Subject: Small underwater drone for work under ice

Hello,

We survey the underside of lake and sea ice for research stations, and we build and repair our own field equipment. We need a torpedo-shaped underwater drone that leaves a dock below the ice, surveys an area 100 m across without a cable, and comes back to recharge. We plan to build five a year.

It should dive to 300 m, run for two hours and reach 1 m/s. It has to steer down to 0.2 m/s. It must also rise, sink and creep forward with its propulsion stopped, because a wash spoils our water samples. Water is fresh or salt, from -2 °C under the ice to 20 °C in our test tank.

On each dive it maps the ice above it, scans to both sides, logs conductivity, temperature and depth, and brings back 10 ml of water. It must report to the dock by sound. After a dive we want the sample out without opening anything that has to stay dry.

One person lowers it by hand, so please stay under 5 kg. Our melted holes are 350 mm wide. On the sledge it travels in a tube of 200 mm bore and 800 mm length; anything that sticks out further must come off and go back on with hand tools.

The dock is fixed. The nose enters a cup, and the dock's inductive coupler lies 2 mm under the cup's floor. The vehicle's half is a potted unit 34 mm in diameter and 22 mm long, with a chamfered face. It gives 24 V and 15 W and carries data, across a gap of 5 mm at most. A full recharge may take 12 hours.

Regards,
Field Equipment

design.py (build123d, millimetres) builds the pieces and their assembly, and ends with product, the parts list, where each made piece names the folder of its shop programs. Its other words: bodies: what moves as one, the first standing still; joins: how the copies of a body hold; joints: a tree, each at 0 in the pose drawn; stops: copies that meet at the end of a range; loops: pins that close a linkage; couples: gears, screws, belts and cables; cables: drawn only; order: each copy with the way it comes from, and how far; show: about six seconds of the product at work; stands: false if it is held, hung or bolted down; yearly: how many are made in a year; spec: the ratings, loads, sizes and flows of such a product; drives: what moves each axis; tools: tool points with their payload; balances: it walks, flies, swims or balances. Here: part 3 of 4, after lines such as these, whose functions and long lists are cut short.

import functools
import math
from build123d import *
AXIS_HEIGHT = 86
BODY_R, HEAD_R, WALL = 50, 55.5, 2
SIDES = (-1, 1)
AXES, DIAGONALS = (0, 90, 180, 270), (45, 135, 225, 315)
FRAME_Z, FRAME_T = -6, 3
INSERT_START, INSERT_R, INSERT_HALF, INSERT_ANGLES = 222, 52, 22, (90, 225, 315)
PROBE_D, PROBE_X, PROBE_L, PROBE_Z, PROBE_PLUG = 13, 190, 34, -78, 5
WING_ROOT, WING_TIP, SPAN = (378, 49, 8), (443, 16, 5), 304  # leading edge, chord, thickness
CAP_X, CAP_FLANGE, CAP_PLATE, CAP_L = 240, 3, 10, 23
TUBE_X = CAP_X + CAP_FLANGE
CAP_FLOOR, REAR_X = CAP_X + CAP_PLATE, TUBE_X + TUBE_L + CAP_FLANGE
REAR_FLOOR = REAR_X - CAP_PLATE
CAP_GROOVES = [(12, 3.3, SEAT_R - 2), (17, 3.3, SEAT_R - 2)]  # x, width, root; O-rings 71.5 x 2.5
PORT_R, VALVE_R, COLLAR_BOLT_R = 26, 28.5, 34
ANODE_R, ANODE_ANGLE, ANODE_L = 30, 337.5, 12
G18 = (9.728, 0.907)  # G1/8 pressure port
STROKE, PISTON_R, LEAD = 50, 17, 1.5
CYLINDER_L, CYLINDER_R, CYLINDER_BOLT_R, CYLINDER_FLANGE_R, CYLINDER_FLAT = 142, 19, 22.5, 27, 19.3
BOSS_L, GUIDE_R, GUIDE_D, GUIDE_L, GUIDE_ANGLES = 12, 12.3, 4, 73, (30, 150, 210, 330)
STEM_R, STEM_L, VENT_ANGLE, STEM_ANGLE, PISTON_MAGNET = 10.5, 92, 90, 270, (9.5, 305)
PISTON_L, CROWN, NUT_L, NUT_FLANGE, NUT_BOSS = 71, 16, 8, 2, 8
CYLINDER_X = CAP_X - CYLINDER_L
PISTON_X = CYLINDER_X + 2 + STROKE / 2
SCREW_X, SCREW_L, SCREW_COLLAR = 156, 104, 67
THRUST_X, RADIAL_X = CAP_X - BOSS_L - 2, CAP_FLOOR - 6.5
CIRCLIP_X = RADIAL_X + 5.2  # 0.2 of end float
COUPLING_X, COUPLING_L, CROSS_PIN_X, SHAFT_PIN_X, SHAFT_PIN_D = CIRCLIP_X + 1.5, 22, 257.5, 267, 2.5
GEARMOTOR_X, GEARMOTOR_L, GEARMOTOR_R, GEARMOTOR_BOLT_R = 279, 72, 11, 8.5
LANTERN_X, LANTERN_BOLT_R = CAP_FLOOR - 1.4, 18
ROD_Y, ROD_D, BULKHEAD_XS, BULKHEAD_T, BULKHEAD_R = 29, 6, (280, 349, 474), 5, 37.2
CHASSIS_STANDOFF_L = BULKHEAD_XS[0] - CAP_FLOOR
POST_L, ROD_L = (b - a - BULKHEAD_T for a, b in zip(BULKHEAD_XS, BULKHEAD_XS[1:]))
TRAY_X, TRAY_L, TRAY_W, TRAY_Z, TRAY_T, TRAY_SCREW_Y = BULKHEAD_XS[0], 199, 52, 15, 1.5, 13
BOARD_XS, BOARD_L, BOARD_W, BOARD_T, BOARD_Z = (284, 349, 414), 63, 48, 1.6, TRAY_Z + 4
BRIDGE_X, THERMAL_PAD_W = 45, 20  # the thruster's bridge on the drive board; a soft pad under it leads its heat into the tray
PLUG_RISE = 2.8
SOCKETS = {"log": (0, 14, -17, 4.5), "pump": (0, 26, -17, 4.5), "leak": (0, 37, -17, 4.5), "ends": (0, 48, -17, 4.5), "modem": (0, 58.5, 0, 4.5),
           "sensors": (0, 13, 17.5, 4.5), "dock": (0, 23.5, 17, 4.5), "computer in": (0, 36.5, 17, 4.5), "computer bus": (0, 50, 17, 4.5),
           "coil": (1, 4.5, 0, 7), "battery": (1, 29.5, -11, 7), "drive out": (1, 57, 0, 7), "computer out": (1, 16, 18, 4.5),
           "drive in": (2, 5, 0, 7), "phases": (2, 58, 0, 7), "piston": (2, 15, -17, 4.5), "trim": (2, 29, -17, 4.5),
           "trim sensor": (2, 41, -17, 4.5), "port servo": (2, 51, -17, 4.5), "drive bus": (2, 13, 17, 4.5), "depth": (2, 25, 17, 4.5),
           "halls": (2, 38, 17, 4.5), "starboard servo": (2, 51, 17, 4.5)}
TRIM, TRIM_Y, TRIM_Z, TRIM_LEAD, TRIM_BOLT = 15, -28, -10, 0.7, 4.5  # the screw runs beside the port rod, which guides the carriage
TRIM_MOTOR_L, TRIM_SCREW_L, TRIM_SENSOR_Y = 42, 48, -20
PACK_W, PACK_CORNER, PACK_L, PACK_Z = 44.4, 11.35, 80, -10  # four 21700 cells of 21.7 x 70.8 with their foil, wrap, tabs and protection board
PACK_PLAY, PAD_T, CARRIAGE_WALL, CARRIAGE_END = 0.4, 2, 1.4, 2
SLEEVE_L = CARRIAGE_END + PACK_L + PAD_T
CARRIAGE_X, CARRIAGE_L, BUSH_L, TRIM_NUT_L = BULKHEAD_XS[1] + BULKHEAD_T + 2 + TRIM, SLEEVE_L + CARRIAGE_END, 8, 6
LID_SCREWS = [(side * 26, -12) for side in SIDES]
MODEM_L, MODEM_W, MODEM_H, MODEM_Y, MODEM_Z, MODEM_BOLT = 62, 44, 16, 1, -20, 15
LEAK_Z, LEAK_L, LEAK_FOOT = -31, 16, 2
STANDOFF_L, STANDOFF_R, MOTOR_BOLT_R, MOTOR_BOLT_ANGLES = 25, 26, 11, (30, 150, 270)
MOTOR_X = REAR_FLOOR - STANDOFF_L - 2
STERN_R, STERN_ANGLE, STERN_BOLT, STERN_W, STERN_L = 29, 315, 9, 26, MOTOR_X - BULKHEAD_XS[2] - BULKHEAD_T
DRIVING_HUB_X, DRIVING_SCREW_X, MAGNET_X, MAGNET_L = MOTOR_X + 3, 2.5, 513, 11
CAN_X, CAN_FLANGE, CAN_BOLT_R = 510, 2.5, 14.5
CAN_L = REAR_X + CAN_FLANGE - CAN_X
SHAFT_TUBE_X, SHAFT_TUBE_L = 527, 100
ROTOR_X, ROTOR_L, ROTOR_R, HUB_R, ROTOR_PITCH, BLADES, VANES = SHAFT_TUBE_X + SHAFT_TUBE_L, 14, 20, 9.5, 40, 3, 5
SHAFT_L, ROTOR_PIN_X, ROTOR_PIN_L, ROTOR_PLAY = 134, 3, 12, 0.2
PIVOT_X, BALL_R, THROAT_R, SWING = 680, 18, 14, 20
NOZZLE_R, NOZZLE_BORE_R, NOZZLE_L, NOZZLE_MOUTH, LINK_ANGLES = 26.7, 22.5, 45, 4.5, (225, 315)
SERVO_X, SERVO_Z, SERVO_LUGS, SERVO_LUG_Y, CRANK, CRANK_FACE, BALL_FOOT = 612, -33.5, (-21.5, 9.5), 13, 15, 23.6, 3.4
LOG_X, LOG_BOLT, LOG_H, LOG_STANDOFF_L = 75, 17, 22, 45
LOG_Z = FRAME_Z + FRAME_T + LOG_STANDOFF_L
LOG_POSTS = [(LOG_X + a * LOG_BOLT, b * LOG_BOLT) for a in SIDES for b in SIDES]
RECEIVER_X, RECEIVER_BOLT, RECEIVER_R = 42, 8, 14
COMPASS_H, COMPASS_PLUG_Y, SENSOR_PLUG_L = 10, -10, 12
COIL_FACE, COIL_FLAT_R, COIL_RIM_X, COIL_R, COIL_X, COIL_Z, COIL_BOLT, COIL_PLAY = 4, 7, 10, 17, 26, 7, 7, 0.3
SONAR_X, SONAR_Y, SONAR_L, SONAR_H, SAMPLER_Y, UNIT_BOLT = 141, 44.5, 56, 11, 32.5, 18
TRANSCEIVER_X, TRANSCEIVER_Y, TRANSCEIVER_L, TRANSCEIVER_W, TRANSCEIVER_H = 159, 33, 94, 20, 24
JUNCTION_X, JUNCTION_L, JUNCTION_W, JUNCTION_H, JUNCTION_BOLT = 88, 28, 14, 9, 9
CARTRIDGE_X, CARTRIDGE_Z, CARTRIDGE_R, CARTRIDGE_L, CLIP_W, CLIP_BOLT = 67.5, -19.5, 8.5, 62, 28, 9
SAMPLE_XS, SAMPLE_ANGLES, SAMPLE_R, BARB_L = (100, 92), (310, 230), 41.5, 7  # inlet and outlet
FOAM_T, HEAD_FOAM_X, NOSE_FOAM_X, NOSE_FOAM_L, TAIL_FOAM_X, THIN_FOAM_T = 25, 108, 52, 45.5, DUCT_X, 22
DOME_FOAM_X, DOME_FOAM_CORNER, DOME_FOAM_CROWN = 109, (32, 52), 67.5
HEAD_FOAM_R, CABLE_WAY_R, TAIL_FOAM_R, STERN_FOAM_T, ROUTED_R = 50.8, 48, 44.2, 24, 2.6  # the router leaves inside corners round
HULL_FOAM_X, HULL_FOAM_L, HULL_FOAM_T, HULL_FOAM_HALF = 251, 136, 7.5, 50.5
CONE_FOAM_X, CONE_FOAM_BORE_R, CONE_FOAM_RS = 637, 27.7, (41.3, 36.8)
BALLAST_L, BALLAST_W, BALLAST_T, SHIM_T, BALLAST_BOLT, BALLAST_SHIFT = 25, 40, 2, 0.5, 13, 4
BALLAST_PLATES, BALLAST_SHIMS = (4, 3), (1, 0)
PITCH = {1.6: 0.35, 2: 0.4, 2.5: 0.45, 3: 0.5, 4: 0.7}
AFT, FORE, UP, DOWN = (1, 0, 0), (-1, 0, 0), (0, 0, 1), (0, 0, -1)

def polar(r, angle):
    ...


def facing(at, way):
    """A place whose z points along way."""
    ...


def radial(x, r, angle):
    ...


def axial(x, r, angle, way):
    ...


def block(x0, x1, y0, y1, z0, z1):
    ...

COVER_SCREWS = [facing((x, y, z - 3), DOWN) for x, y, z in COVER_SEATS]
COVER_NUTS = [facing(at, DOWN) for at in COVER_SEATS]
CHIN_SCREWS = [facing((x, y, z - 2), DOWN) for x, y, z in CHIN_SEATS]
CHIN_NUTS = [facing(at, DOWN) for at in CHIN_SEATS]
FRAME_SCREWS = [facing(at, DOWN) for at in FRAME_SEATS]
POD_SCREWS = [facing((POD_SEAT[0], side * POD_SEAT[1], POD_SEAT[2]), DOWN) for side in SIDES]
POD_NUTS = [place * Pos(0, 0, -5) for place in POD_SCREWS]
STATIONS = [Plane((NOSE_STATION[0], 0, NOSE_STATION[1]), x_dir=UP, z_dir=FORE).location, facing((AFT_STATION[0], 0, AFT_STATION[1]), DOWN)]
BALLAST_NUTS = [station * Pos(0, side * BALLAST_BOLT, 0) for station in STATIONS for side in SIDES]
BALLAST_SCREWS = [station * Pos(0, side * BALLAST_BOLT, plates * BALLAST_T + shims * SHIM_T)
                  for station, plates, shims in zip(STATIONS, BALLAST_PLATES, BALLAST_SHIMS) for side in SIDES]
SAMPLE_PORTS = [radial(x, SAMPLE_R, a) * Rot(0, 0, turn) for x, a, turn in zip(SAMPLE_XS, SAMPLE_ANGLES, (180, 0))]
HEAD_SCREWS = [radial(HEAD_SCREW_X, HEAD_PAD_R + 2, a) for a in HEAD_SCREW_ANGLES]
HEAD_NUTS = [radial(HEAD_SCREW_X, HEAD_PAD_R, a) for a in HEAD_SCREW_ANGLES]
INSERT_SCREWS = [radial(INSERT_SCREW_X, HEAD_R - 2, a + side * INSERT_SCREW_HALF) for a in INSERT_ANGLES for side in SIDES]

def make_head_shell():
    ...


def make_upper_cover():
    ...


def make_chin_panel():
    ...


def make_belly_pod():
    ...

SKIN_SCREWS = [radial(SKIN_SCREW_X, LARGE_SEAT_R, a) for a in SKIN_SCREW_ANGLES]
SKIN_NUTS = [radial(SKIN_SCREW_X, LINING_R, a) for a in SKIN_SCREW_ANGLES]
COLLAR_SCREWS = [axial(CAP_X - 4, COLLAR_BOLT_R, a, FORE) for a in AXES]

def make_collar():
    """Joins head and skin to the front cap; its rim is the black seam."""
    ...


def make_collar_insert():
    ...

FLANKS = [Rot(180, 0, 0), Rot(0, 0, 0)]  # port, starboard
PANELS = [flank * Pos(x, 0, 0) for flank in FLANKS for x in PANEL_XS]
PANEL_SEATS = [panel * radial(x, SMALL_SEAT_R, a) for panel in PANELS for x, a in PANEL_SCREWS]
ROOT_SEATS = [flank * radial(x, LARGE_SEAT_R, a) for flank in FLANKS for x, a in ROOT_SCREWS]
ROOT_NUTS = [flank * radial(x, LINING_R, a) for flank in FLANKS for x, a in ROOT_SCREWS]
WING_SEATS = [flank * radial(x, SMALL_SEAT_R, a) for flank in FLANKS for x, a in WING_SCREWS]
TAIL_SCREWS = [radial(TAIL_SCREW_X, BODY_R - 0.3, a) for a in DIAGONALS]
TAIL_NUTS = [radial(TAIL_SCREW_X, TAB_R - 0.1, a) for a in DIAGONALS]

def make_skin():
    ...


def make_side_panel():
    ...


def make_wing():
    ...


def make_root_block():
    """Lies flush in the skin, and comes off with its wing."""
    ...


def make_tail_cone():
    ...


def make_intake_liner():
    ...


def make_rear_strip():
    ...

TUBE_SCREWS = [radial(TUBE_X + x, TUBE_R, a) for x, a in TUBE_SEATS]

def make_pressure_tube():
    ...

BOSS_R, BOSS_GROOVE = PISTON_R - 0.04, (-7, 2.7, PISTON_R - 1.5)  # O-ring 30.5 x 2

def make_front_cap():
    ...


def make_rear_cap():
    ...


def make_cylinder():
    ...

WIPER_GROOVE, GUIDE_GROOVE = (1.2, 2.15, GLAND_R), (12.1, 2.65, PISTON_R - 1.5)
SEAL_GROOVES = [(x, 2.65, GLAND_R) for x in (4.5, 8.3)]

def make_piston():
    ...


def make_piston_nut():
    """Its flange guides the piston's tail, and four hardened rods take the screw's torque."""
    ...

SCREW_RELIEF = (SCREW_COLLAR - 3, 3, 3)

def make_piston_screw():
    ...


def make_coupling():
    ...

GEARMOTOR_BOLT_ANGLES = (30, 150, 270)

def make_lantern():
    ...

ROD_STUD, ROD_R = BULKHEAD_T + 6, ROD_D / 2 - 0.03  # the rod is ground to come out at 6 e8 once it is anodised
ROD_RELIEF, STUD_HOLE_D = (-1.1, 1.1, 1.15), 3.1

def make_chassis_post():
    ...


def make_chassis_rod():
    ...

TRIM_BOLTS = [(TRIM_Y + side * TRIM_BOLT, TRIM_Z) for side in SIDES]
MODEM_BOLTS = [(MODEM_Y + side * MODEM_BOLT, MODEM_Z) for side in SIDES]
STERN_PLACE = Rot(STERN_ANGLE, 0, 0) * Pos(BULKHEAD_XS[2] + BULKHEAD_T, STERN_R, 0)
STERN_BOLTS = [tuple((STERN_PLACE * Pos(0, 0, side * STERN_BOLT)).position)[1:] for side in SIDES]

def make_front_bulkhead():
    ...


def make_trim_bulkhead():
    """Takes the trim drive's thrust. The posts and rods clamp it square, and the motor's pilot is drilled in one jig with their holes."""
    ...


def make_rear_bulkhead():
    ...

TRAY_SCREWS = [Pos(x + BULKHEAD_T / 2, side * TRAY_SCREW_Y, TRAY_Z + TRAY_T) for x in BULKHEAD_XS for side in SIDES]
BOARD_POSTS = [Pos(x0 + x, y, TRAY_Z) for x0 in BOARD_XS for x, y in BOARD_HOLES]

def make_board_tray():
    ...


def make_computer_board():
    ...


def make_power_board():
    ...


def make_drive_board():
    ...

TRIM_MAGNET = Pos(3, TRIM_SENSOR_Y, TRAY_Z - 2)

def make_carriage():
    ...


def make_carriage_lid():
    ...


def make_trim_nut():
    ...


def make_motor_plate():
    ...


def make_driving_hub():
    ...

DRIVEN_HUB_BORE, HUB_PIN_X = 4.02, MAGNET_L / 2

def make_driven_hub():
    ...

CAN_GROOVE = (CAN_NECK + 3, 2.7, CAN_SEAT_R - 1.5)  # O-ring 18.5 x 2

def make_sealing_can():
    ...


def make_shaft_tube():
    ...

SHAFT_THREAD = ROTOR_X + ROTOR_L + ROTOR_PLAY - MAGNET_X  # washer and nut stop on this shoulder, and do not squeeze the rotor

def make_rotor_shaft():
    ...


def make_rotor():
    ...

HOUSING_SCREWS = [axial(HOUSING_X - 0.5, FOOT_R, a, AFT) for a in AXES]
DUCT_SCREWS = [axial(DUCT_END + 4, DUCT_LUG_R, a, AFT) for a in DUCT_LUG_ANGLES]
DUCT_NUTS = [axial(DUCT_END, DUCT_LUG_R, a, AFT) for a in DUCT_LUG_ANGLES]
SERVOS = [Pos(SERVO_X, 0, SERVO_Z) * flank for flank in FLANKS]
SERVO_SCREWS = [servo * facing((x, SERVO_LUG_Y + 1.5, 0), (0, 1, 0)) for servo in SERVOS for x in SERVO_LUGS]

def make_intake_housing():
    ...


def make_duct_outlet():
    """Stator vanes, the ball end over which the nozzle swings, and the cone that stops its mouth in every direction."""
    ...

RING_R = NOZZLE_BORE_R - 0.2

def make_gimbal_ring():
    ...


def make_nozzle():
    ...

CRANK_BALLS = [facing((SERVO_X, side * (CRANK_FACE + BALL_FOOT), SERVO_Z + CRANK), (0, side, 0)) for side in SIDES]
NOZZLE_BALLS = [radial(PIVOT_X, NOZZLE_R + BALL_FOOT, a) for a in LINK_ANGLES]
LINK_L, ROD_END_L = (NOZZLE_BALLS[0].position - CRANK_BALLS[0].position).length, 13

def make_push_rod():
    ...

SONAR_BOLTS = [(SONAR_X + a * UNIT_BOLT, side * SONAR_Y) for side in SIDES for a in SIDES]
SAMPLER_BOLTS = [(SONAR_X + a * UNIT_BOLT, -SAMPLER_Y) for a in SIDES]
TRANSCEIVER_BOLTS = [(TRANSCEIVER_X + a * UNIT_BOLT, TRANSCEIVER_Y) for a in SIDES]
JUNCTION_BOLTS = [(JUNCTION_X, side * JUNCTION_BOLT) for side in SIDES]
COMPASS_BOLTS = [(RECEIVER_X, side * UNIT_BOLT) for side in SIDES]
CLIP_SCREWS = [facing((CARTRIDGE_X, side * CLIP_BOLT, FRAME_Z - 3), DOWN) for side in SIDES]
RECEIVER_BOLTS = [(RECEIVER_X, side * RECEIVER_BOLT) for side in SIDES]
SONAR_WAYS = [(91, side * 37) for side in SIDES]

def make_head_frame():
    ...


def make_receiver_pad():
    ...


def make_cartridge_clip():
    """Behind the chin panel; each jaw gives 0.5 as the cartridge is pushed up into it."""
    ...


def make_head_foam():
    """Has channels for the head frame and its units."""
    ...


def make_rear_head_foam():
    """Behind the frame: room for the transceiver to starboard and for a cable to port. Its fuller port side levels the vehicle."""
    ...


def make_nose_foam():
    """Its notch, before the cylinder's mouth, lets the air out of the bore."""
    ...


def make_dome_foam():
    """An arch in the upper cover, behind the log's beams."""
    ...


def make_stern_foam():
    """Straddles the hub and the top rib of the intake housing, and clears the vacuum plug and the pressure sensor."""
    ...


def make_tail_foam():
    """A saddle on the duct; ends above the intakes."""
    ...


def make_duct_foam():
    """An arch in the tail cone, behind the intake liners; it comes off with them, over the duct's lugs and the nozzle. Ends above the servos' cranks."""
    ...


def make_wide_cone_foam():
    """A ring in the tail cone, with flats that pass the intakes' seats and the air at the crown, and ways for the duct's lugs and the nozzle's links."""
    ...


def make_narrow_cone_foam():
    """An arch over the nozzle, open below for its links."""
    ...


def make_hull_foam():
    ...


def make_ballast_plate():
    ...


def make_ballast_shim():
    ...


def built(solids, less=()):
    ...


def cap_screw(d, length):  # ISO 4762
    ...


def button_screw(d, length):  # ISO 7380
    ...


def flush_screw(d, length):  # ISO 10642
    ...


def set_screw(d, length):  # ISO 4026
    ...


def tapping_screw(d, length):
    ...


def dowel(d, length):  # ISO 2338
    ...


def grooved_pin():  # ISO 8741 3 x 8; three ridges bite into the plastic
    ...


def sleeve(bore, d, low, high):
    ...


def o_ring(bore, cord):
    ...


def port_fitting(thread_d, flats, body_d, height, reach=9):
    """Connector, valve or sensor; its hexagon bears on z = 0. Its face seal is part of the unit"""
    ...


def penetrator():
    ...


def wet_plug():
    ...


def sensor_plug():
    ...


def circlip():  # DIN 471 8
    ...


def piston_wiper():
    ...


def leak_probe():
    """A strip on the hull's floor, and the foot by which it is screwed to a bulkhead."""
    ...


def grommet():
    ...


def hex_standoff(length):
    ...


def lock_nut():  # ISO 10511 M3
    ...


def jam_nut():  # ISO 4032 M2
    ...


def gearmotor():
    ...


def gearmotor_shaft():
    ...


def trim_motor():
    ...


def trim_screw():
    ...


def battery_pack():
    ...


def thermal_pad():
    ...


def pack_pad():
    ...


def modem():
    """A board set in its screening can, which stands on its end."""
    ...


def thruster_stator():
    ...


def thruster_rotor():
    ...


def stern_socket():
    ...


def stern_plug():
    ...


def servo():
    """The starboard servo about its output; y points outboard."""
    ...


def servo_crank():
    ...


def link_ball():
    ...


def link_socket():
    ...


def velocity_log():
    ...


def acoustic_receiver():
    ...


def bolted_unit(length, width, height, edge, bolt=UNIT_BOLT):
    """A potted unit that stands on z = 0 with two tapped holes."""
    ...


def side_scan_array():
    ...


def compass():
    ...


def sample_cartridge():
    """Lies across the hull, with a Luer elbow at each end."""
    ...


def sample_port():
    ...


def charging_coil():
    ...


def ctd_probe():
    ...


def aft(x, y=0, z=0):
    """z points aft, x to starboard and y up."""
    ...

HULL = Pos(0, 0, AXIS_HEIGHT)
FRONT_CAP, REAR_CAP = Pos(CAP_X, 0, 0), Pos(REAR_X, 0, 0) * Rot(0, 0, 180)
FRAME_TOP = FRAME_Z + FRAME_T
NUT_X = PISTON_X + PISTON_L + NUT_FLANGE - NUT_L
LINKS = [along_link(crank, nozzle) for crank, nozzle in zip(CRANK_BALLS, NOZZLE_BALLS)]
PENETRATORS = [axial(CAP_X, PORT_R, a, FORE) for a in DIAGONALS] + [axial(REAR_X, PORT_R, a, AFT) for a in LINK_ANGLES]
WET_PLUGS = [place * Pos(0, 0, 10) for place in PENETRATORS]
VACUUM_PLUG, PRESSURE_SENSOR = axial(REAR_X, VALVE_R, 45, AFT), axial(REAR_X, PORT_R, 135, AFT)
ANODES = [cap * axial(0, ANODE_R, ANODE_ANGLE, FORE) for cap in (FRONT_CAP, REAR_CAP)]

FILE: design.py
ANODE_SCREWS = [place * Pos(0, 0, ANODE_L) for place in ANODES]
LEAK_PROBES = [Pos(BULKHEAD_XS[0], 0, 0) * Rot(0, 0, 180), Pos(BULKHEAD_XS[2] + BULKHEAD_T, 0, 0)]
LEAK_SCREWS = [place * aft(LEAK_FOOT, 0, LEAK_Z) for place in LEAK_PROBES]
CYLINDER_SCREWS = [axial(CAP_X - 3, CYLINDER_BOLT_R, a, FORE) for a in AXES]
LANTERN_SCREWS = [axial(CAP_FLOOR + 3, LANTERN_BOLT_R, a, AFT) for a in DIAGONALS]
GEARMOTOR_SCREWS = [axial(GEARMOTOR_X - 3, GEARMOTOR_BOLT_R, a, FORE) for a in GEARMOTOR_BOLT_ANGLES]
ROD_SCREWS = [aft(BULKHEAD_XS[2] + BULKHEAD_T, side * ROD_Y) for side in SIDES]
CHASSIS_STANDOFFS = [aft(CAP_FLOOR, side * ROD_Y) for side in SIDES]
TRIM_MOTOR_SCREWS, MODEM_SCREWS = ([aft(BULKHEAD_XS[1] + BULKHEAD_T, *at) for at in bolts] for bolts in (TRIM_BOLTS, MODEM_BOLTS))
LID_SEATS = [aft(CARRIAGE_X + CARRIAGE_L, y, z) for y, z in LID_SCREWS]
BUSHES = [aft(CARRIAGE_X + x, -ROD_Y) for x in (0, CARRIAGE_L - BUSH_L)]
BUMPERS = [aft(x, side * ROD_Y) for x in (BULKHEAD_XS[1] + BULKHEAD_T + 1, BULKHEAD_XS[2] - 1) for side in SIDES]
BOARD_SCREWS = [place * Pos(0, 0, BOARD_Z + BOARD_T - TRAY_Z) for place in BOARD_POSTS]
MOTOR_STANDOFFS = [axial(REAR_FLOOR, STANDOFF_R, a, FORE) for a in AXES]
PLATE_SCREWS = [axial(MOTOR_X, STANDOFF_R, a, FORE) for a in AXES]
MOTOR_SCREWS = [axial(MOTOR_X + 2, MOTOR_BOLT_R, a, AFT) for a in MOTOR_BOLT_ANGLES]
SOCKET_SCREWS = [facing((BULKHEAD_XS[2] + 0.1, y, z), FORE) for y, z in STERN_BOLTS]
PLUG_SCREWS = [aft(MOTOR_X + 2, y, z) for y, z in STERN_BOLTS]
CAN_SCREWS = [axial(CAN_X + CAN_L, CAN_BOLT_R, a, AFT) for a in DIAGONALS]
SHAFT_BEARINGS = [aft(SHAFT_TUBE_X), aft(ROTOR_X - 4)]
YAW_PINS = [radial(PIVOT_X, RING_R - 8.1, a) for a in (90, 270)]
PITCH_PINS = [radial(PIVOT_X, NOZZLE_R - 8.1, a) for a in (0, 180)]
LINK_SCREWS = [ball * Pos(0, 0, 2.6) for ball in CRANK_BALLS + NOZZLE_BALLS]
LOG_STANDOFFS = [Pos(x, y, FRAME_TOP) for x, y in LOG_POSTS]
LOG_SCREWS = [Pos(x, y, LOG_Z + 5) for x, y in LOG_POSTS]
UPPER_UNIT_SCREWS = [facing((x, y, FRAME_Z), DOWN) for x, y in SONAR_BOLTS + COMPASS_BOLTS]
LOWER_UNIT_SCREWS = [Pos(x, y, FRAME_TOP) for x, y in SAMPLER_BOLTS + TRANSCEIVER_BOLTS + JUNCTION_BOLTS]
UNIT_SCREWS = UPPER_UNIT_SCREWS + LOWER_UNIT_SCREWS
RECEIVER_SCREWS = [Pos(x, y, FRAME_TOP) for x, y in RECEIVER_BOLTS]
COIL_SCREWS = [aft(COIL_X + FRAME_T, side * COIL_BOLT, COIL_Z) for side in SIDES]
SENSOR_PLUGS = [*[facing((SONAR_X - SONAR_L / 2, side * SONAR_Y, FRAME_TOP + SONAR_H / 2), FORE) for side in SIDES],
                Pos(RECEIVER_X, COMPASS_PLUG_Y, FRAME_TOP + COMPASS_H), Pos(PROBE_X + PROBE_PLUG, 0, PROBE_Z + PROBE_D / 2 - 1)]
SHIMS = [station * Pos(BALLAST_SHIFT, 0, k * SHIM_T) for station, count in zip(STATIONS, BALLAST_SHIMS) for k in range(count)]
PLATES = [station * Pos(BALLAST_SHIFT, 0, shims * SHIM_T + k * BALLAST_T) for station, count, shims in zip(STATIONS, BALLAST_PLATES, BALLAST_SHIMS) for k in range(count)]
SMALL_NUTS, LARGE_NUTS = COVER_NUTS + CHIN_NUTS + POD_NUTS + TAIL_NUTS + DUCT_NUTS + ROOT_NUTS + SKIN_NUTS, HEAD_NUTS + BALLAST_NUTS
BUTTON_SCREWS = TUBE_SCREWS + ROOT_SEATS + SKIN_SCREWS + CLIP_SCREWS + LEAK_SCREWS

if __name__ == "__main__":
    collar_insert, panel, wing, root_block = make_collar_insert(), make_side_panel(), make_wing(), make_root_block()
    liner, strip, chassis_post, chassis_rod, push_rod = make_intake_liner(), make_rear_strip(), make_chassis_post(), make_chassis_rod(), make_push_rod()
    nose_foam, head_foam, hull_foam, tail_foam = make_nose_foam(), make_head_foam(), make_hull_foam(), make_tail_foam()
    plate, shim, sonar, leak_strip, hose_port = make_ballast_plate(), make_ballast_shim(), side_scan_array(), leak_probe(), sample_port()
    connector, large_plug, small_plug, cable_bush = penetrator(), wet_plug(), sensor_plug(), grommet()
    servo_case, crank, ball, socket = servo(), servo_crank(), link_ball(), link_socket()
    assembly = Compound(children=[
        HULL * make_head_shell(),  # Head shell-1
        HULL * make_upper_cover(),  # Upper cover-1
        HULL * make_chin_panel(),  # Chin panel-1
        HULL * make_belly_pod(),  # Belly pod-1
        HULL * Pos(PROBE_X, 0, PROBE_Z) * ctd_probe(),  # CTD probe-1
        HULL * make_collar(),  # Collar-1
        *[HULL * Rot(a - 90, 0, 0) * collar_insert for a in INSERT_ANGLES],  # Collar insert
        HULL * make_skin(),  # Mid-body skin-1

        *[HULL * place * panel for place in PANELS],  # Side panel
        *[HULL * flank * wing for flank in FLANKS],  # Wing
        *[HULL * flank * root_block for flank in FLANKS],  # Root block
        HULL * make_tail_cone(),  # Tail cone-1
        *[HULL * flank * liner for flank in FLANKS],  # Intake liner
        *[HULL * Rot(a - 90, 0, 0) * strip for a in DIAGONALS],  # Rear strip

        HULL * Pos(TUBE_X, 0, 0) * make_pressure_tube(),  # Pressure tube-1
        HULL * FRONT_CAP * make_front_cap(),  # Front cap-1
        HULL * REAR_CAP * make_rear_cap(),  # Rear cap-1
        *[HULL * cap * aft(x + width / 2) * o_ring(71.5, 2.5) for cap in (FRONT_CAP, REAR_CAP) for x, width, _ in CAP_GROOVES],  # Cap O-ring
        *[HULL * place * connector for place in PENETRATORS],  # Penetrator
        *[HULL * place * large_plug for place in WET_PLUGS],  # Wet plug
        *[HULL * place * sleeve(3.2, 10, 0, ANODE_L) for place in ANODES],  # Anode
        HULL * VACUUM_PLUG * port_fitting(8, 11, 9, 14),  # Vacuum plug-1
        HULL * PRESSURE_SENSOR * port_fitting(G18[0], 13, 11, 11),  # Pressure sensor-1

        HULL * Pos(CYLINDER_X, 0, 0) * make_cylinder(),  # Cylinder-1
        HULL * aft(CAP_X + BOSS_GROOVE[0] + BOSS_GROOVE[1] / 2) * o_ring(30.5, 2),  # Cylinder O-ring-1
        HULL * Pos(PISTON_X, 0, 0) * make_piston(),  # Piston-1
        HULL * Pos(PISTON_X + WIPER_GROOVE[0] + 0.1, 0, 0) * piston_wiper(),  # Piston wiper-1
        *[HULL * aft(PISTON_X + x + width / 2) * o_ring(30, 2) for x, width, _ in SEAL_GROOVES],  # Piston O-ring
        HULL * aft(PISTON_X + GUIDE_GROOVE[0]) * built(sleeve(2 * GUIDE_GROOVE[2], 2 * PISTON_R - 0.08, 0.08, 2.58), block(-0.5, 0.5, 0, 20, 0, 5)),  # Guide ring-1
        HULL * Pos(NUT_X, 0, 0) * make_piston_nut(),  # Piston nut-1
        HULL * axial(NUT_X + NUT_L, *PISTON_MAGNET, FORE) * dowel(3, 2),  # Piston magnet-1
        HULL * Pos(SCREW_X, 0, 0) * make_piston_screw(),  # Piston screw-1
        HULL * aft(THRUST_X) * sleeve(8, 15.8, 0, 1.5),  # Thrust shaft washer-1
        HULL * aft(THRUST_X) * sleeve(8.2, 16, 1.5, 5),  # Thrust race-1
        HULL * aft(RADIAL_X) * sleeve(8, 10.6, 0, 5),  # Screw bearing inner-1
        HULL * aft(RADIAL_X) * sleeve(10.7, 16, 0, 5),  # Screw bearing outer-1
        HULL * aft(CIRCLIP_X) * circlip(),  # Screw circlip-1
        *[HULL * axial(CAP_X - GUIDE_L, GUIDE_R, a, AFT) * dowel(GUIDE_D, GUIDE_L) for a in GUIDE_ANGLES],  # Guide rod
        HULL * axial(CAP_FLOOR - STEM_L, STEM_R, STEM_ANGLE, AFT) * dowel(3, STEM_L),  # End switch probe-1
        HULL * Pos(COUPLING_X, 0, 0) * make_coupling(),  # Coupling-1
        HULL * radial(CROSS_PIN_X, -7, 90) * dowel(3, 14),  # Cross pin-1
        HULL * radial(SHAFT_PIN_X, -7, 90) * dowel(SHAFT_PIN_D, 14),  # Shaft pin-1
        HULL * Pos(LANTERN_X, 0, 0) * make_lantern(),  # Lantern-1
        HULL * Pos(GEARMOTOR_X, 0, 0) * gearmotor(),  # Piston gearmotor-1
        HULL * Pos(GEARMOTOR_X, 0, 0) * gearmotor_shaft(),  # Piston gearmotor shaft-1

        *[HULL * place * hex_standoff(CHASSIS_STANDOFF_L) for place in CHASSIS_STANDOFFS],  # Chassis standoff
        *[HULL * Pos(BULKHEAD_XS[0] + BULKHEAD_T, side * ROD_Y, 0) * chassis_post for side in SIDES],  # Chassis post
        *[HULL * Pos(BULKHEAD_XS[1] + BULKHEAD_T, side * ROD_Y, 0) * chassis_rod for side in SIDES],  # Chassis rod
        HULL * aft(BULKHEAD_XS[0]) * make_front_bulkhead(),  # Front bulkhead-1
        HULL * aft(BULKHEAD_XS[1]) * make_trim_bulkhead(),  # Trim bulkhead-1
        HULL * aft(BULKHEAD_XS[2]) * make_rear_bulkhead(),  # Rear bulkhead-1
        *[HULL * place * leak_strip for place in LEAK_PROBES],  # Leak probe
        HULL * Pos(BULKHEAD_XS[1], MODEM_Y, MODEM_Z) * modem(),  # Acoustic modem-1
        HULL * Pos(BULKHEAD_XS[1], TRIM_Y, TRIM_Z) * trim_motor(),  # Trim gearmotor-1
        HULL * Pos(BULKHEAD_XS[1], TRIM_Y, TRIM_Z) * trim_screw(),  # Trim screw-1
        HULL * Pos(CARRIAGE_X, 0, 0) * make_carriage(),  # Carriage-1
        HULL * Pos(CARRIAGE_X + SLEEVE_L, 0, 0) * make_carriage_lid(),  # Carriage lid-1
        HULL * Pos(CARRIAGE_X, TRIM_Y, TRIM_Z) * make_trim_nut(),  # Trim nut-1
        HULL * Pos(CARRIAGE_X + CARRIAGE_END, 0, 0) * battery_pack(),  # Battery pack-1
        HULL * Pos(CARRIAGE_X + CARRIAGE_END + PACK_L, 0, 0) * pack_pad(),  # Pack pad-1
        HULL * Pos(CARRIAGE_X, 0, -2) * TRIM_MAGNET * dowel(3, 2),  # Trim magnet-1
        HULL * Pos(CARRIAGE_X, 0, 2) * TRIM_MAGNET * built(block(-19, 23, -4, 4, -1.2, 0)),  # Trim sensor-1
        *[HULL * place * sleeve(6.02, 8, 0, BUSH_L) for place in BUSHES],  # Carriage bush
        *[HULL * place * o_ring(5.5, 2) for place in BUMPERS],  # Bumper
        HULL * Pos(TRAY_X, 0, TRAY_Z) * make_board_tray(),  # Board tray-1
        *[HULL * place * sleeve(2.5, 4.2, 0, BOARD_Z - TRAY_Z) for place in BOARD_POSTS],  # Board post
        HULL * Pos(BOARD_XS[2] + BRIDGE_X, 0, TRAY_Z + TRAY_T) * thermal_pad(),  # Thermal pad-1
        HULL * Pos(BOARD_XS[0], 0, BOARD_Z) * make_computer_board(),  # Computer board-1
        HULL * Pos(BOARD_XS[1], 0, BOARD_Z) * make_power_board(),  # Power board-1
        HULL * Pos(BOARD_XS[2], 0, BOARD_Z) * make_drive_board(),  # Drive board-1

        *[HULL * place * hex_standoff(STANDOFF_L) for place in MOTOR_STANDOFFS],  # Standoff
        HULL * aft(MOTOR_X) * make_motor_plate(),  # Motor plate-1
        HULL * STERN_PLACE * stern_socket(),  # Stern socket-1
        HULL * STERN_PLACE * stern_plug(),  # Stern plug-1
        HULL * Pos(MOTOR_X, 0, 0) * thruster_stator(),  # Thruster stator-1
        HULL * Pos(MOTOR_X, 0, 0) * thruster_rotor(),  # Thruster motor rotor-1
        HULL * Pos(DRIVING_HUB_X, 0, 0) * make_driving_hub(),  # Driving hub-1
        HULL * radial(DRIVING_HUB_X + DRIVING_SCREW_X, 5.6, 90) * set_screw(3, 4),  # Hub set screw-1
        HULL * aft(MAGNET_X) * sleeve(19, 25, 0, MAGNET_L),  # Outer magnet ring-1
        HULL * Pos(CAN_X, 0, 0) * make_sealing_can(),  # Sealing can-1
        HULL * aft(CAN_X + CAN_GROOVE[0] + CAN_GROOVE[1] / 2) * o_ring(18.5, 2),  # Can O-ring-1
        HULL * aft(MAGNET_X) * sleeve(9, 15, 0, MAGNET_L),  # Inner magnet ring-1
        HULL * Pos(MAGNET_X, 0, 0) * make_driven_hub(),  # Driven hub-1
        HULL * radial(MAGNET_X + HUB_PIN_X, -4, 90) * dowel(1.5, 8),  # Hub pin-1
        HULL * Pos(MAGNET_X, 0, 0) * make_rotor_shaft(),  # Rotor shaft-1
        HULL * Pos(SHAFT_TUBE_X, 0, 0) * make_shaft_tube(),  # Shaft tube-1
        *[HULL * place * sleeve(4, 5.6, 0, 4) for place in SHAFT_BEARINGS],  # Shaft bearing inner
        *[HULL * place * sleeve(5.7, 9, 0, 4) for place in SHAFT_BEARINGS],  # Shaft bearing outer
        HULL * Pos(ROTOR_X, 0, 0) * make_rotor(),  # Rotor-1
        HULL * radial(ROTOR_X + ROTOR_PIN_X, -ROTOR_PIN_L / 2, 90) * dowel(1.5, ROTOR_PIN_L),  # Rotor pin-1
        HULL * aft(MAGNET_X + SHAFT_THREAD) * sleeve(3.2, 7, 0, 0.5),  # Rotor washer-1
        HULL * aft(MAGNET_X + SHAFT_THREAD + 0.5) * lock_nut(),  # Rotor nut-1
        HULL * make_intake_housing(),  # Intake housing-1
        HULL * make_duct_outlet(),  # Duct outlet-1
        HULL * Pos(PIVOT_X, 0, 0) * make_gimbal_ring(),  # Gimbal ring-1
        HULL * Pos(PIVOT_X, 0, 0) * make_nozzle(),  # Nozzle-1
        *[HULL * place * grooved_pin() for place in YAW_PINS + PITCH_PINS],  # Gimbal pin
        *[HULL * place * servo_case for place in SERVOS],  # Nozzle servo
        *[HULL * Pos(SERVO_X, 0, SERVO_Z) * turn * crank for turn in (Rot(0, 0, 180), Rot(0, 0, 0))],  # Servo crank
        *[HULL * place * ball for place in CRANK_BALLS + NOZZLE_BALLS],  # Link ball
        *[HULL * link[k] * socket for k in (0, 1) for link in LINKS],  # Link socket
        *[HULL * link[2] * push_rod for link in LINKS],  # Push rod
        *[HULL * link[k] * aft(ROD_END_L) * jam_nut() for k in (0, 1) for link in LINKS],  # Jam nut

        HULL * Pos(0, 0, FRAME_Z) * make_head_frame(),  # Head frame-1
        *[HULL * Pos(x, y, FRAME_Z) * cable_bush for x, y in SONAR_WAYS],  # Grommet
        *[HULL * place * hex_standoff(LOG_STANDOFF_L) for place in LOG_STANDOFFS],  # Log standoff
        HULL * Pos(LOG_X, 0, LOG_Z) * velocity_log(),  # Velocity log-1
        HULL * Pos(RECEIVER_X, 0, FRAME_Z - 2) * make_receiver_pad(),  # Receiver pad-1
        HULL * Pos(RECEIVER_X, 0, FRAME_Z - 2) * acoustic_receiver(),  # Acoustic receiver-1
        *[HULL * Pos(SONAR_X, side * SONAR_Y, FRAME_TOP) * sonar for side in SIDES],  # Side-scan array
        HULL * facing((TRANSCEIVER_X, TRANSCEIVER_Y, FRAME_Z), DOWN) * bolted_unit(TRANSCEIVER_L, TRANSCEIVER_W, TRANSCEIVER_H, 6),  # Side-scan transceiver-1
        HULL * facing((JUNCTION_X, 0, FRAME_Z), DOWN) * Rot(0, 0, 90) * bolted_unit(JUNCTION_L, JUNCTION_W, JUNCTION_H, 1.5, JUNCTION_BOLT),  # Cable junction-1
        HULL * facing((SONAR_X, -SAMPLER_Y, FRAME_Z), DOWN) * bolted_unit(46, 16, 20, 3),  # Sampler pump-1
        HULL * make_cartridge_clip(),  # Cartridge clip-1
        HULL * Pos(CARTRIDGE_X, 0, CARTRIDGE_Z) * sample_cartridge(),  # Sample cartridge-1
        *[HULL * place * hose_port for place in SAMPLE_PORTS],  # Sample port
        HULL * Pos(RECEIVER_X, 0, FRAME_TOP) * Rot(0, 0, 90) * compass(),  # Compass-1
        *[HULL * place * small_plug for place in SENSOR_PLUGS],  # Sensor plug
        HULL * Pos(0, 0, COIL_Z) * charging_coil(),  # Charging coil-1
        *[HULL * Pos(NOSE_FOAM_X, 0, FRAME_TOP + k * THIN_FOAM_T) * nose_foam for k in range(2)],  # Nose foam
        HULL * aft(DOME_FOAM_X) * make_dome_foam(),  # Dome foam-1
        *[HULL * aft(HEAD_FOAM_X + k * FOAM_T) * head_foam for k in range(3)],  # Head foam
        HULL * aft(HEAD_FOAM_X + 3 * FOAM_T) * make_rear_head_foam(),  # Rear head foam-1
        *[HULL * Pos(HULL_FOAM_X + k * HULL_FOAM_L, 0, 0) * Rot(a, 0, 0) * hull_foam for a in (0, 180) for k in (0, 1)],  # Hull foam
        HULL * aft(TAIL_FOAM_X - STERN_FOAM_T) * make_stern_foam(),  # Stern foam-1
        *[HULL * aft(TAIL_FOAM_X + k * THIN_FOAM_T) * tail_foam for k in range(2)],  # Tail foam
        HULL * aft(CONE_FOAM_X - THIN_FOAM_T) * make_duct_foam(),  # Duct foam-1
        HULL * aft(CONE_FOAM_X) * make_wide_cone_foam(),  # Wide cone foam-1
        HULL * aft(CONE_FOAM_X + THIN_FOAM_T) * make_narrow_cone_foam(),  # Narrow cone foam-1
        *[HULL * place * plate for place in PLATES],  # Ballast plate
        *[HULL * place * shim for place in SHIMS],  # Ballast shim

        *[HULL * place * sleeve(2.5, 3.5, -4, 0) for place in SMALL_NUTS],  # Insert M2.5
        *[HULL * place * sleeve(3, 4, -4, 0) for place in LARGE_NUTS],  # Insert M3
        *[HULL * place * cap_screw(2.5, 6) for place in COVER_SCREWS + CHIN_SCREWS + FRAME_SCREWS + COIL_SCREWS + PLUG_SCREWS],  # Fitting screw
        *[HULL * place * cap_screw(2.5, 8) for place in POD_SCREWS + DUCT_SCREWS + CAN_SCREWS],  # Flange screw
        *[HULL * place * button_screw(3, 6) for place in HEAD_SCREWS],  # Head screw
        *[HULL * place * tapping_screw(2.2, 6.5) for place in INSERT_SCREWS + SERVO_SCREWS + LID_SEATS],  # Tapping screw
        *[HULL * place * tapping_screw(1.6, 6.5) for place in PANEL_SEATS],  # Panel screw
        *[HULL * place * tapping_screw(1.6, 6.5) for place in WING_SEATS],  # Wing root screw
        *[HULL * place * button_screw(2.5, 6) for place in BUTTON_SCREWS],  # Button screw
        *[HULL * place * flush_screw(2.5, 8) for place in TAIL_SCREWS],  # Tail screw
        *[HULL * place * flush_screw(2.5, 8) for place in UNIT_SCREWS],  # Flush screw
        *[HULL * place * flush_screw(2.5, 10) for place in RECEIVER_SCREWS + SOCKET_SCREWS + MODEM_SCREWS],  # Long flush screw
        *[HULL * place * button_screw(3, 16) for place in BALLAST_SCREWS],  # Ballast screw
        *[HULL * place * cap_screw(3, 16) for place in ANODE_SCREWS],  # Anode screw
        *[HULL * place * cap_screw(3, 8) for place in CYLINDER_SCREWS + LANTERN_SCREWS + GEARMOTOR_SCREWS + COLLAR_SCREWS + HOUSING_SCREWS],  # Hull screw
        *[HULL * place * cap_screw(3, 10) for place in ROD_SCREWS + LOG_SCREWS],  # Long screw
        *[HULL * place * cap_screw(3, 6) for place in PLATE_SCREWS + MOTOR_SCREWS],  # Motor screw
        *[HULL * place * button_screw(2.5, 8) for place in TRAY_SCREWS],  # Tray screw
        *[HULL * place * button_screw(2.5, 5) for place in BOARD_SCREWS],  # Board screw
        *[HULL * place * cap_screw(1.6, 8) for place in TRIM_MOTOR_SCREWS],  # Trim motor screw
        *[HULL * place * cap_screw(2, 10) for place in LINK_SCREWS],  # Link screw
    ])


# ================================================================ The product

YELLOW, BLACK, ANODISED = "#e2e412 paint", "#1d1f21 plastic", "#4a4d50 anodised aluminium"
ALUMINIUM, STAINLESS, ACETAL = "aluminium 6061-T6", "stainless steel 316", "acetal (POM)"
HARD_STAINLESS = "stainless steel 440C"


def world(x, y=0, z=0):
    return [round(x, 3), round(y, 3), round(z + AXIS_HEIGHT, 3)]


def made(name, material, finish, **more):
    return {name: {"folder": name.lower().replace(" ", "_").replace("-", "_"), "material": material, "finish": finish, **more}}


def unit(name, finish, material, grams, *threads, **more):
    return {"bought": name, "finish": finish, "material": material, "grams": grams, **({"threads": list(threads)} if threads else {}), **more}


def thread(d, start, end, male=False, pitch=None):
    return {"male": male, "d": d, "pitch": pitch or PITCH[d], "from": list(start), "to": list(end)}


def standard(name, finish="stainless steel"):
    return {"bought": name, "finish": finish, **({"material": STAINLESS} if finish == "stainless steel" else {})}


def copies(name, count, first=1):
    return [f"{name}-{k}" for k in range(first, first + count)]


def put(names, way=None, travel=0, **more):
    return {"put": [names] if isinstance(names, str) else names, **({"from": list(way), "travel": travel} if way else {}), **more}


def group(name, way, travel, *steps):
    return [{"group": name, "steps": [s for step in steps for s in (step if isinstance(step, list) else [step])]}, put("@" + name, way, travel)]


FASTENERS = {"Insert M2.5": SMALL_NUTS, "Insert M3": LARGE_NUTS, "Fitting screw": COVER_SCREWS + CHIN_SCREWS + FRAME_SCREWS + COIL_SCREWS + PLUG_SCREWS,
             "Flange screw": POD_SCREWS + DUCT_SCREWS + CAN_SCREWS, "Head screw": HEAD_SCREWS, "Panel screw": PANEL_SEATS, "Wing root screw": WING_SEATS,
             "Tapping screw": INSERT_SCREWS + SERVO_SCREWS + LID_SEATS, "Tail screw": TAIL_SCREWS, "Button screw": BUTTON_SCREWS, "Anode screw": ANODE_SCREWS,
             "Flush screw": UNIT_SCREWS, "Long flush screw": RECEIVER_SCREWS + SOCKET_SCREWS + MODEM_SCREWS, "Ballast screw": BALLAST_SCREWS,
             "Hull screw": CYLINDER_SCREWS + LANTERN_SCREWS + GEARMOTOR_SCREWS + COLLAR_SCREWS + HOUSING_SCREWS, "Long screw": ROD_SCREWS + LOG_SCREWS,
             "Motor screw": PLATE_SCREWS + MOTOR_SCREWS, "Tray screw": TRAY_SCREWS, "Board screw": BOARD_SCREWS, "Trim motor screw": TRIM_MOTOR_SCREWS,
             "Link screw": LINK_SCREWS, "Standoff": MOTOR_STANDOFFS, "Log standoff": LOG_STANDOFFS, "Chassis standoff": CHASSIS_STANDOFFS, "Penetrator": PENETRATORS,
             "Gimbal pin": YAW_PINS + PITCH_PINS, "Wet plug": WET_PLUGS, "Sensor plug": SENSOR_PLUGS, "Ballast plate": PLATES, "Ballast shim": SHIMS}


def named(places):
    """The copies that stand at these places."""
    return [f"{name}-{k + 1}" for place in places for name, row in FASTENERS.items() for k, other in enumerate(row) if other is place]


def drive_in(places, travel=14):
    """Steps that bring fasteners in along their own axes, those of one direction together."""
    steps = {}
    for place, name in zip(places, named(places)):
        steps.setdefault(tuple(round(v, 5) + 0.0 for v in Plane(place).z_dir), []).append(name)
    return [put(names, way, travel) for way, names in steps.items()]


def cable(d, colour, *points):
    """Points are (x, y, z), with a direction and a body where they have one of their own; a name is that socket, and the way through its plug."""
    stops = []
    for k, point in enumerate(points):
        if isinstance(point, str):
            board, x, y, height = SOCKETS[point]
            rises = (PLUG_RISE, 0) if k else (0, PLUG_RISE)
            stops += [(BOARD_XS[board] + x, y, BOARD_Z + BOARD_T + height + rise, DOWN if k else UP) for rise in rises]
        else:
            stops.append(point)
    through = []
    for k, (x, y, z, *rest) in enumerate(stops):
        here = Vector(x, y, z)
        before, after = (Vector(stops[max(k - 1, 0)][:3]), Vector(stops[min(k + 1, len(stops) - 1)][:3]))
        way = Vector(rest[0]) if rest else sum(((b - a).normalized() for a, b in ((before, here), (here, after)) if (b - a).length), Vector())
        through.append([rest[1] if len(rest) > 1 else "hull", world(x, y, z), [round(v, 3) for v in way.normalized()]])
    return {"d": d, "finish": f"{colour} rubber", "through": through}


def cores(count, run):
    """Single wires, side by side along one run."""
    shifts = [0.7 * run["d"] * (k - (count - 1) / 2) for k in range(count)]
    return [{**run, "through": [[body, [round(v + shift, 3) for v in at], way] for body, at, way in run["through"]]} for shift in shifts]


def over(name, reach, way=AFT):
    """The top of the bend by which a cable that runs along way comes down into a socket's plug."""
    board, x, y, height = SOCKETS[name]
    return BOARD_XS[board] + x - way[0] * reach, y - way[1] * reach, BOARD_Z + BOARD_T + height + PLUG_RISE + reach, way


def to_pins(name, shift, reach):
    """The bend from aft and the way down through a plug, to the pins that lie that far aft of its middle."""
    x, y, z, way = over(name, reach, FORE)
    return [(x + shift, y, z, way), *[(x + shift - reach, y, z - reach - drop, DOWN) for drop in (0, PLUG_RISE)]]


def round_hull(x, r, first, last, count):
    """Points of a cable that runs round the hull's axis."""
    return [(x, *polar(r, a), (0, *polar(1, a + math.copysign(90, last - first)))) for a in (first + k * (last - first) / (count - 1) for k in range(count))]


def slack(angle, r):
    """One loose turn behind the head's foam, so that the head can be drawn off and unplugged; then into the wet plug."""
    return [*round_hull(213, r, angle + 55, angle + 305, 6), (CAP_X - 20, *polar(PORT_R, angle), AFT)]


def past_foam(angle):
    """Along a notch in the rim of the head's foam, and inward behind it."""
    return [*[(x, *polar(CABLE_WAY_R, angle), AFT) for x in (HEAD_FOAM_X, 206.5)], (213, *polar(43.5, angle + 7), (0, *polar(1, angle + 130)))]


def pigtail(angle):
    """Where the dry leads leave a connector of the front cap."""
    return CAP_FLOOR + 1, *polar(PORT_R, angle), AFT


def lead(plug):
    """Where its cable leaves a sensor plug."""
    return *(plug * Pos(0, 0, SENSOR_PLUG_L)).position, tuple(Plane(plug).z_dir)


def barb(port):
    return tuple((port * Pos(BARB_L, 0, 0)).position)


def hose(start, end):
    """Two opposite bends between barbs that lie along the hull."""
    a, b = Vector(start), Vector(end)
    chord = (b - a).normalized()
    return cable(3, "white", (*a, AFT), (*(a + b) / 2, tuple(chord * 2 * chord.X - Vector(AFT))), (*b, AFT))


def stern_end(x, out, side):
    """A lead at the upper (1) or lower (-1) end of the stern connector, running the way that angles count."""
    return *(STERN_PLACE * Pos(x, out, side * STERN_W / 2)).position, (0, *polar(1, STERN_ANGLE + 90))


def stern_back(angle):
    """A lead into the back of the stern plug, through the window of the motor plate."""
    y, z = (a + b for a, b in zip(polar(STERN_R, STERN_ANGLE), polar(1.7, angle)))
    return [(MOTOR_X + 2.5, y, z, FORE), (MOTOR_X, y, z, FORE)]


def leaving(name, reach, way=AFT):
    x, y, z, _ = over(name, reach, tuple(-v for v in way))
    return x, y, z, way


PORT = polar(PORT_R, 45)[0]
TRANSCEIVER_FACE, JUNCTION_Z = TRANSCEIVER_X - TRANSCEIVER_L / 2, FRAME_Z - JUNCTION_H / 2
WING_SWEEP = (WING_TIP[0] + 0.3 * WING_TIP[1] - WING_ROOT[0] - 0.3 * WING_ROOT[1]) / (SPAN / 2 - BODY_R)  # of the thickest line
STERN_GEAR = ["Thruster motor rotor-1", "Driving hub-1", "Hub set screw-1", "Outer magnet ring-1", "Inner magnet ring-1", "Driven hub-1", "Hub pin-1",
              "Rotor shaft-1", *copies("Shaft bearing inner", 2), "Rotor-1", "Rotor pin-1", "Rotor washer-1", "Rotor nut-1"]
SERVO = "oil-filled micro servo 5 V 0.25 N m, 200:1 gearbox, absolute magnetic encoder, lip seal"
PISTON_MOTOR = "DC gear motor 22 mm 12 V 14 W, 150:1, 3 N m, with encoder and cross-drilled 6 mm shaft"

TRIM_MOTOR = f"spindle drive 12 mm: DC gear motor 12 V 1 W, 50:1, with encoder, ball bearings for 50 N of thrust each way, and M4 x {TRIM_SCREW_L} spindle"
THRUSTER = "flat brushless motor 43 mm 12 V 30 W 55 mN m with Hall sensors"
STERN_CONNECTOR = "floating blind-mate connector, 18 ways of 3 A, 1 mm of play each way in depth, with long guide pins, wired"
ROD_END = "rod end M2 with 5 mm ball, 28 degrees of swing"
HEAD_FOAMS, TAIL_FOAMS = [*copies("Head foam", 3), "Rear head foam-1"], ["Stern foam-1", *copies("Tail foam", 2)]
COLUMN_STUD = thread(3, (-ROD_STUD, 0, 0), (ROD_RELIEF[0], 0, 0), True)

product = {
    "name": "Under-ice autonomous underwater vehicle",
    "yearly": 5,
    "balances": True,
    "stands": False,
    "pieces": {
        **made("Head shell", "PA12", YELLOW), **made("Upper cover", "PA12", BLACK), **made("Chin panel", "PA12", BLACK),
        **made("Belly pod", "PA12", BLACK), **made("Collar", "PA12", BLACK), **made("Collar insert", "PA12", BLACK),
        **made("Mid-body skin", "PA12", YELLOW), **made("Side panel", "PA12", BLACK), **made("Wing", "PA12", BLACK),
        **made("Root block", "PA12", YELLOW), **made("Tail cone", "PA12", YELLOW), **made("Intake liner", "PA12", BLACK),
        **made("Rear strip", "PA12", BLACK),
        **made("Pressure tube", ALUMINIUM, ANODISED), **made("Front cap", ALUMINIUM, ANODISED), **made("Rear cap", ALUMINIUM, ANODISED),
        **made("Cylinder", ALUMINIUM, ANODISED), **made("Piston", ALUMINIUM, ANODISED),
        **made("Piston nut", "phosphor bronze", "bronze", threads=[thread(8, (-NUT_BOSS, 0, 0), (NUT_L, 0, 0), pitch=LEAD)]),
        **made("Piston screw", "stainless steel 303", "stainless steel", threads=[thread(8, (0, 0, 0), (SCREW_RELIEF[0], 0, 0), True, LEAD)]),
        **made("Coupling", "stainless steel 303", "stainless steel"), **made("Lantern", ALUMINIUM, "aluminium"),
        **made("Chassis post", ALUMINIUM, "aluminium", threads=[COLUMN_STUD, thread(3, (POST_L, 0, 0), (POST_L - 7.5, 0, 0))]),
        **made("Chassis rod", ALUMINIUM, ANODISED, threads=[COLUMN_STUD]),
        **made("Front bulkhead", ACETAL, "white plastic"), **made("Trim bulkhead", "aluminium 5052-H32", "aluminium"), **made("Rear bulkhead", ACETAL, "white plastic"),
        **made("Carriage", "PA12", "grey plastic"), **made("Carriage lid", "PA12", "grey plastic"), **made("Trim nut", "phosphor bronze", "bronze"),
        **made("Board tray", "aluminium 5052-H32", "aluminium"),
        **made("Computer board", "FR4", "green plastic"), **made("Power board", "FR4", "green plastic"), **made("Drive board", "FR4", "green plastic"),
        **made("Motor plate", "aluminium 5052-H32", "aluminium"), **made("Driving hub", "free-cutting steel 11SMnPb30", "nickel"),
        **made("Sealing can", "titanium grade 2", "titanium"), **made("Driven hub", STAINLESS, "stainless steel"),
        **made("Rotor shaft", STAINLESS, "stainless steel"), **made("Shaft tube", ALUMINIUM, ANODISED), **made("Rotor", "PA12", BLACK),
        **made("Intake housing", "PA12", BLACK), **made("Duct outlet", "PA12", BLACK), **made("Gimbal ring", ACETAL, "white plastic"),
        **made("Nozzle", ACETAL, BLACK), **made("Push rod", STAINLESS, "stainless steel"),
        **made("Head frame", "aluminium 5052-H32", ANODISED), **made("Receiver pad", "rubber EPDM", "black rubber"),
        **{key: piece for name in ("Nose", "Dome", "Head", "Rear head", "Hull", "Stern", "Tail", "Duct", "Wide cone", "Narrow cone")
           for key, piece in made(f"{name} foam", "foam", "#34373a plastic").items()},
        **made("Ballast plate", STAINLESS, "stainless steel"), **made("Ballast shim", STAINLESS, "stainless steel"), **made("Cartridge clip", "PA12", BLACK),

        "Velocity log": unit("Doppler velocity log 1 MHz, four beams, 14.4 V 3 W", "#30506e plastic", "PU", 110),
        "Acoustic receiver": unit("acoustic transducer 28 mm, potted: one sending ring and four USBL elements, without electronics", BLACK, "PU", 35,
                                  *[thread(2.5, (0, y, 0), (0, y, -7)) for _, y in RECEIVER_BOLTS]),
        "Acoustic modem": unit("acoustic modem and USBL processor, OEM board set in a screening can, serial, 14.4 V, 0.5 W listening and 5 W sending",
                               "aluminium", "aluminium", 60, *[thread(2.5, (0, s * MODEM_BOLT, 0), (-7, s * MODEM_BOLT, 0)) for s in SIDES]),
        "Side-scan transceiver": unit("two-channel side-scan transceiver 900 kHz, potted for 300 m, RS-485, 14.4 V 2.5 W", BLACK, "PU", 68,
                                      *[thread(2.5, (s * UNIT_BOLT, 0, 0), (s * UNIT_BOLT, 0, 7)) for s in SIDES]),
        "Cable junction": unit("potted underwater cable junction, five leads", BLACK, "PU", 5,
                               *[thread(2.5, (s * JUNCTION_BOLT, 0, 0), (s * JUNCTION_BOLT, 0, 7)) for s in SIDES]),
        "Side-scan array": unit("side-scan transducer 900 kHz, potted", BLACK, "PU", 12, *[thread(2.5, (s * UNIT_BOLT, 0, 0), (s * UNIT_BOLT, 0, 7)) for s in SIDES]),
        "Sampler pump": unit("oil-filled metering micro pump 5 V 0.5 W with two hose barbs", "grey plastic", "PPS", 25,
                             *[thread(2.5, (s * UNIT_BOLT, 0, 0), (s * UNIT_BOLT, 0, 7)) for s in SIDES]),
        "Sample cartridge": unit("filter sample cartridge 10 ml with check valves and Luer elbows", "white plastic", "PP", 16),
        "Sample port": unit("elbow hose port for 3 mm hose, with strainer", "grey plastic", "PVC", 0.3),
        "Compass": unit("potted three-axis compass, RS-485, 5 V 50 mW", BLACK, "PU", 8, *[thread(2.5, (s * UNIT_BOLT, 0, 0), (s * UNIT_BOLT, 0, 7)) for s in SIDES]),
        "CTD probe": unit("conductivity, temperature and depth probe 13 mm, 5 V 10 mW", "#4b5048 plastic", "PU", 9),
        "Charging coil": unit("potted inductive coupler 34 mm with chamfered face, for a gap of 5 mm: power 24 V 15 W and two-way serial data 1 Mbit/s",
                              "#8a4a22 plastic", "PU", 32, *[thread(2.5, (COIL_X, s * COIL_BOLT, 0), (COIL_X - 5, s * COIL_BOLT, 0)) for s in SIDES]),
        "Penetrator": unit("underwater bulkhead connector M8 x 1, 8 ways of 1.5 A, with face seal and pigtails", "#b02a22 anodised aluminium", "aluminium", 4,
                           thread(8, (0, 0, 0), (0, 0, -CAP_PLATE - 1), True, 1), thread(6, (0, 0, 10), (0, 0, 3), pitch=0.5)),
        "Wet plug": unit("underwater cable plug, 8 ways of 1.5 A, keyed, with locking sleeve M6 x 0.5, moulded on its lead", BLACK, "PU", 1.2,
                         thread(6, (0, 0, 0), (0, 0, -5), True, 0.5)),
        "Sensor plug": unit("push-in underwater micro plug, 4 ways, keyed, moulded on its lead", BLACK, "PU", 0.5),
        "Grommet": unit("split grommet for an 8 mm hole in 3 mm sheet, bore 5", "black rubber", "rubber EPDM", 0.3),
        "Vacuum plug": unit("pressure relief valve M8 x 1, opens outward at 0.7 bar, 4 mm bore, with vacuum test port and face seal", "#2a55b0 anodised aluminium",
                            "aluminium", 4, thread(8, (0, 0, 0), (0, 0, -9), True, 1)),
        "Anode": unit(f"sacrificial zinc anode 10 x {ANODE_L}, bored 3.2", "zinc", "zinc", 6),
        "Pressure sensor": unit("pressure sensor 50 bar G1/8 with face seal, 3.3 V I2C", "stainless steel", STAINLESS, 14,
                                thread(G18[0], (0, 0, 0), (0, 0, -9), True, G18[1])),
        "Leak probe": unit("leak probe, a strip with two contacts in a wick", "#2a55b0 plastic", "PU", 1),
        "Battery pack": unit("lithium-ion pack 4S 21700 14.4 V 5 Ah, wrapped, with balancing protection board (trips at 15 A) and a 10k thermistor on its lead; "
                             "heating foil 24 V 3 W with 15 C thermostat and thermal fuse", "#2d6cc0 plastic", "PVC", 302),
        "Pack pad": unit("self-adhesive sponge rubber pad 32 x 32 x 3, squeezed to 2", "black rubber", "rubber EPDM", 0.5),
        "Thermal pad": unit(f"self-adhesive soft thermal pad {THERMAL_PAD_W} x {THERMAL_PAD_W} x 3, insulating, 3 W/m K, squeezed to 2.5", "grey rubber", "silicone", 3.5),
        "Piston gearmotor": unit(PISTON_MOTOR, "steel", "steel", 152, *[thread(3, (0, *polar(GEARMOTOR_BOLT_R, a)), (6, *polar(GEARMOTOR_BOLT_R, a))) for a in GEARMOTOR_BOLT_ANGLES]),
        "Piston gearmotor shaft": unit(PISTON_MOTOR, "steel", "steel", 6),
        "Trim gearmotor": unit(TRIM_MOTOR, "steel", "steel", 19, *[thread(1.6, (0, s * TRIM_BOLT, 0), (-4, s * TRIM_BOLT, 0)) for s in SIDES]),
        "Trim screw": unit(TRIM_MOTOR, "steel", "steel", 5, thread(4, (2, 0, 0), (TRIM_SCREW_L, 0, 0), True)),
        "Thruster stator": unit(THRUSTER, "aluminium", "steel", 42, *[thread(3, (0, *polar(MOTOR_BOLT_R, a)), (-5, *polar(MOTOR_BOLT_R, a))) for a in MOTOR_BOLT_ANGLES]),
        "Thruster motor rotor": unit(THRUSTER, "blackened steel", "steel", 33),
        "Nozzle servo": unit(SERVO, "#b02a22 anodised aluminium", "aluminium", 13),
        "Servo crank": unit(SERVO, "aluminium", "aluminium", 1.5, thread(2, (0, CRANK_FACE, CRANK), (0, 19.3, CRANK))),
        "Link ball": unit(ROD_END, "stainless steel", STAINLESS, 0.5),
        "Link socket": unit(ROD_END, BLACK, ACETAL, 0.3, thread(2, (ROD_END_L, 0, 0), (5.6, 0, 0))),
        "Outer magnet ring": unit("eight-pole neodymium ring magnet 25 x 19 x 11, nickel-plated", "nickel", "neodymium", 17),
        "Inner magnet ring": unit("eight-pole neodymium ring magnet 15 x 9 x 11, epoxy-sealed", "black paint", "neodymium", 9),
        "Piston magnet": standard("MAGNET 3x2", "nickel"), "Trim magnet": standard("MAGNET 3x2", "nickel"),
        "Guide rod": unit(f"hardened linear shaft {GUIDE_D} h6 x {GUIDE_L}", "stainless steel", HARD_STAINLESS, 7.1),
        "Gimbal pin": unit("half-length grooved pin ISO 8741 3 x 8, A4", "stainless steel", STAINLESS, 0.45),
        "Stern socket": unit(STERN_CONNECTOR, "grey plastic", "PPS", 4, *[thread(2.5, (0, 0, s * STERN_BOLT), (6, 0, s * STERN_BOLT)) for s in SIDES]),
        "Stern plug": unit(STERN_CONNECTOR, "grey plastic", "PPS", 4,
                           *[thread(2.5, (STERN_L, 0, s * STERN_BOLT), (STERN_L - 6, 0, s * STERN_BOLT)) for s in SIDES]),
        "End switch probe": unit(f"stem with two reed end switches 3 x {STEM_L}, worked by a magnet", "stainless steel", STAINLESS, 2.8),
        "Trim sensor": unit("magnetic linear potentiometer 10k, 35 mm", BLACK, "PET", 1),
        "Guide ring": unit("split PTFE piston guide ring 34 x 31 x 2.5", "#8a6a3a plastic", "PTFE", 0.9, flexible=True),
        "Piston wiper": unit("piston wiper ring 34 x 30.6 x 2", "#2a55b0 rubber", "rubber NBR", 0.3),
        "Screw circlip": unit("circlip DIN 471 8 x 0.8", "stainless steel", "stainless spring steel 301", 0.2, flexible=True),
        "Carriage bush": unit("sintered bronze bush 6 x 8 x 8", "bronze", "bronze", 1.2),
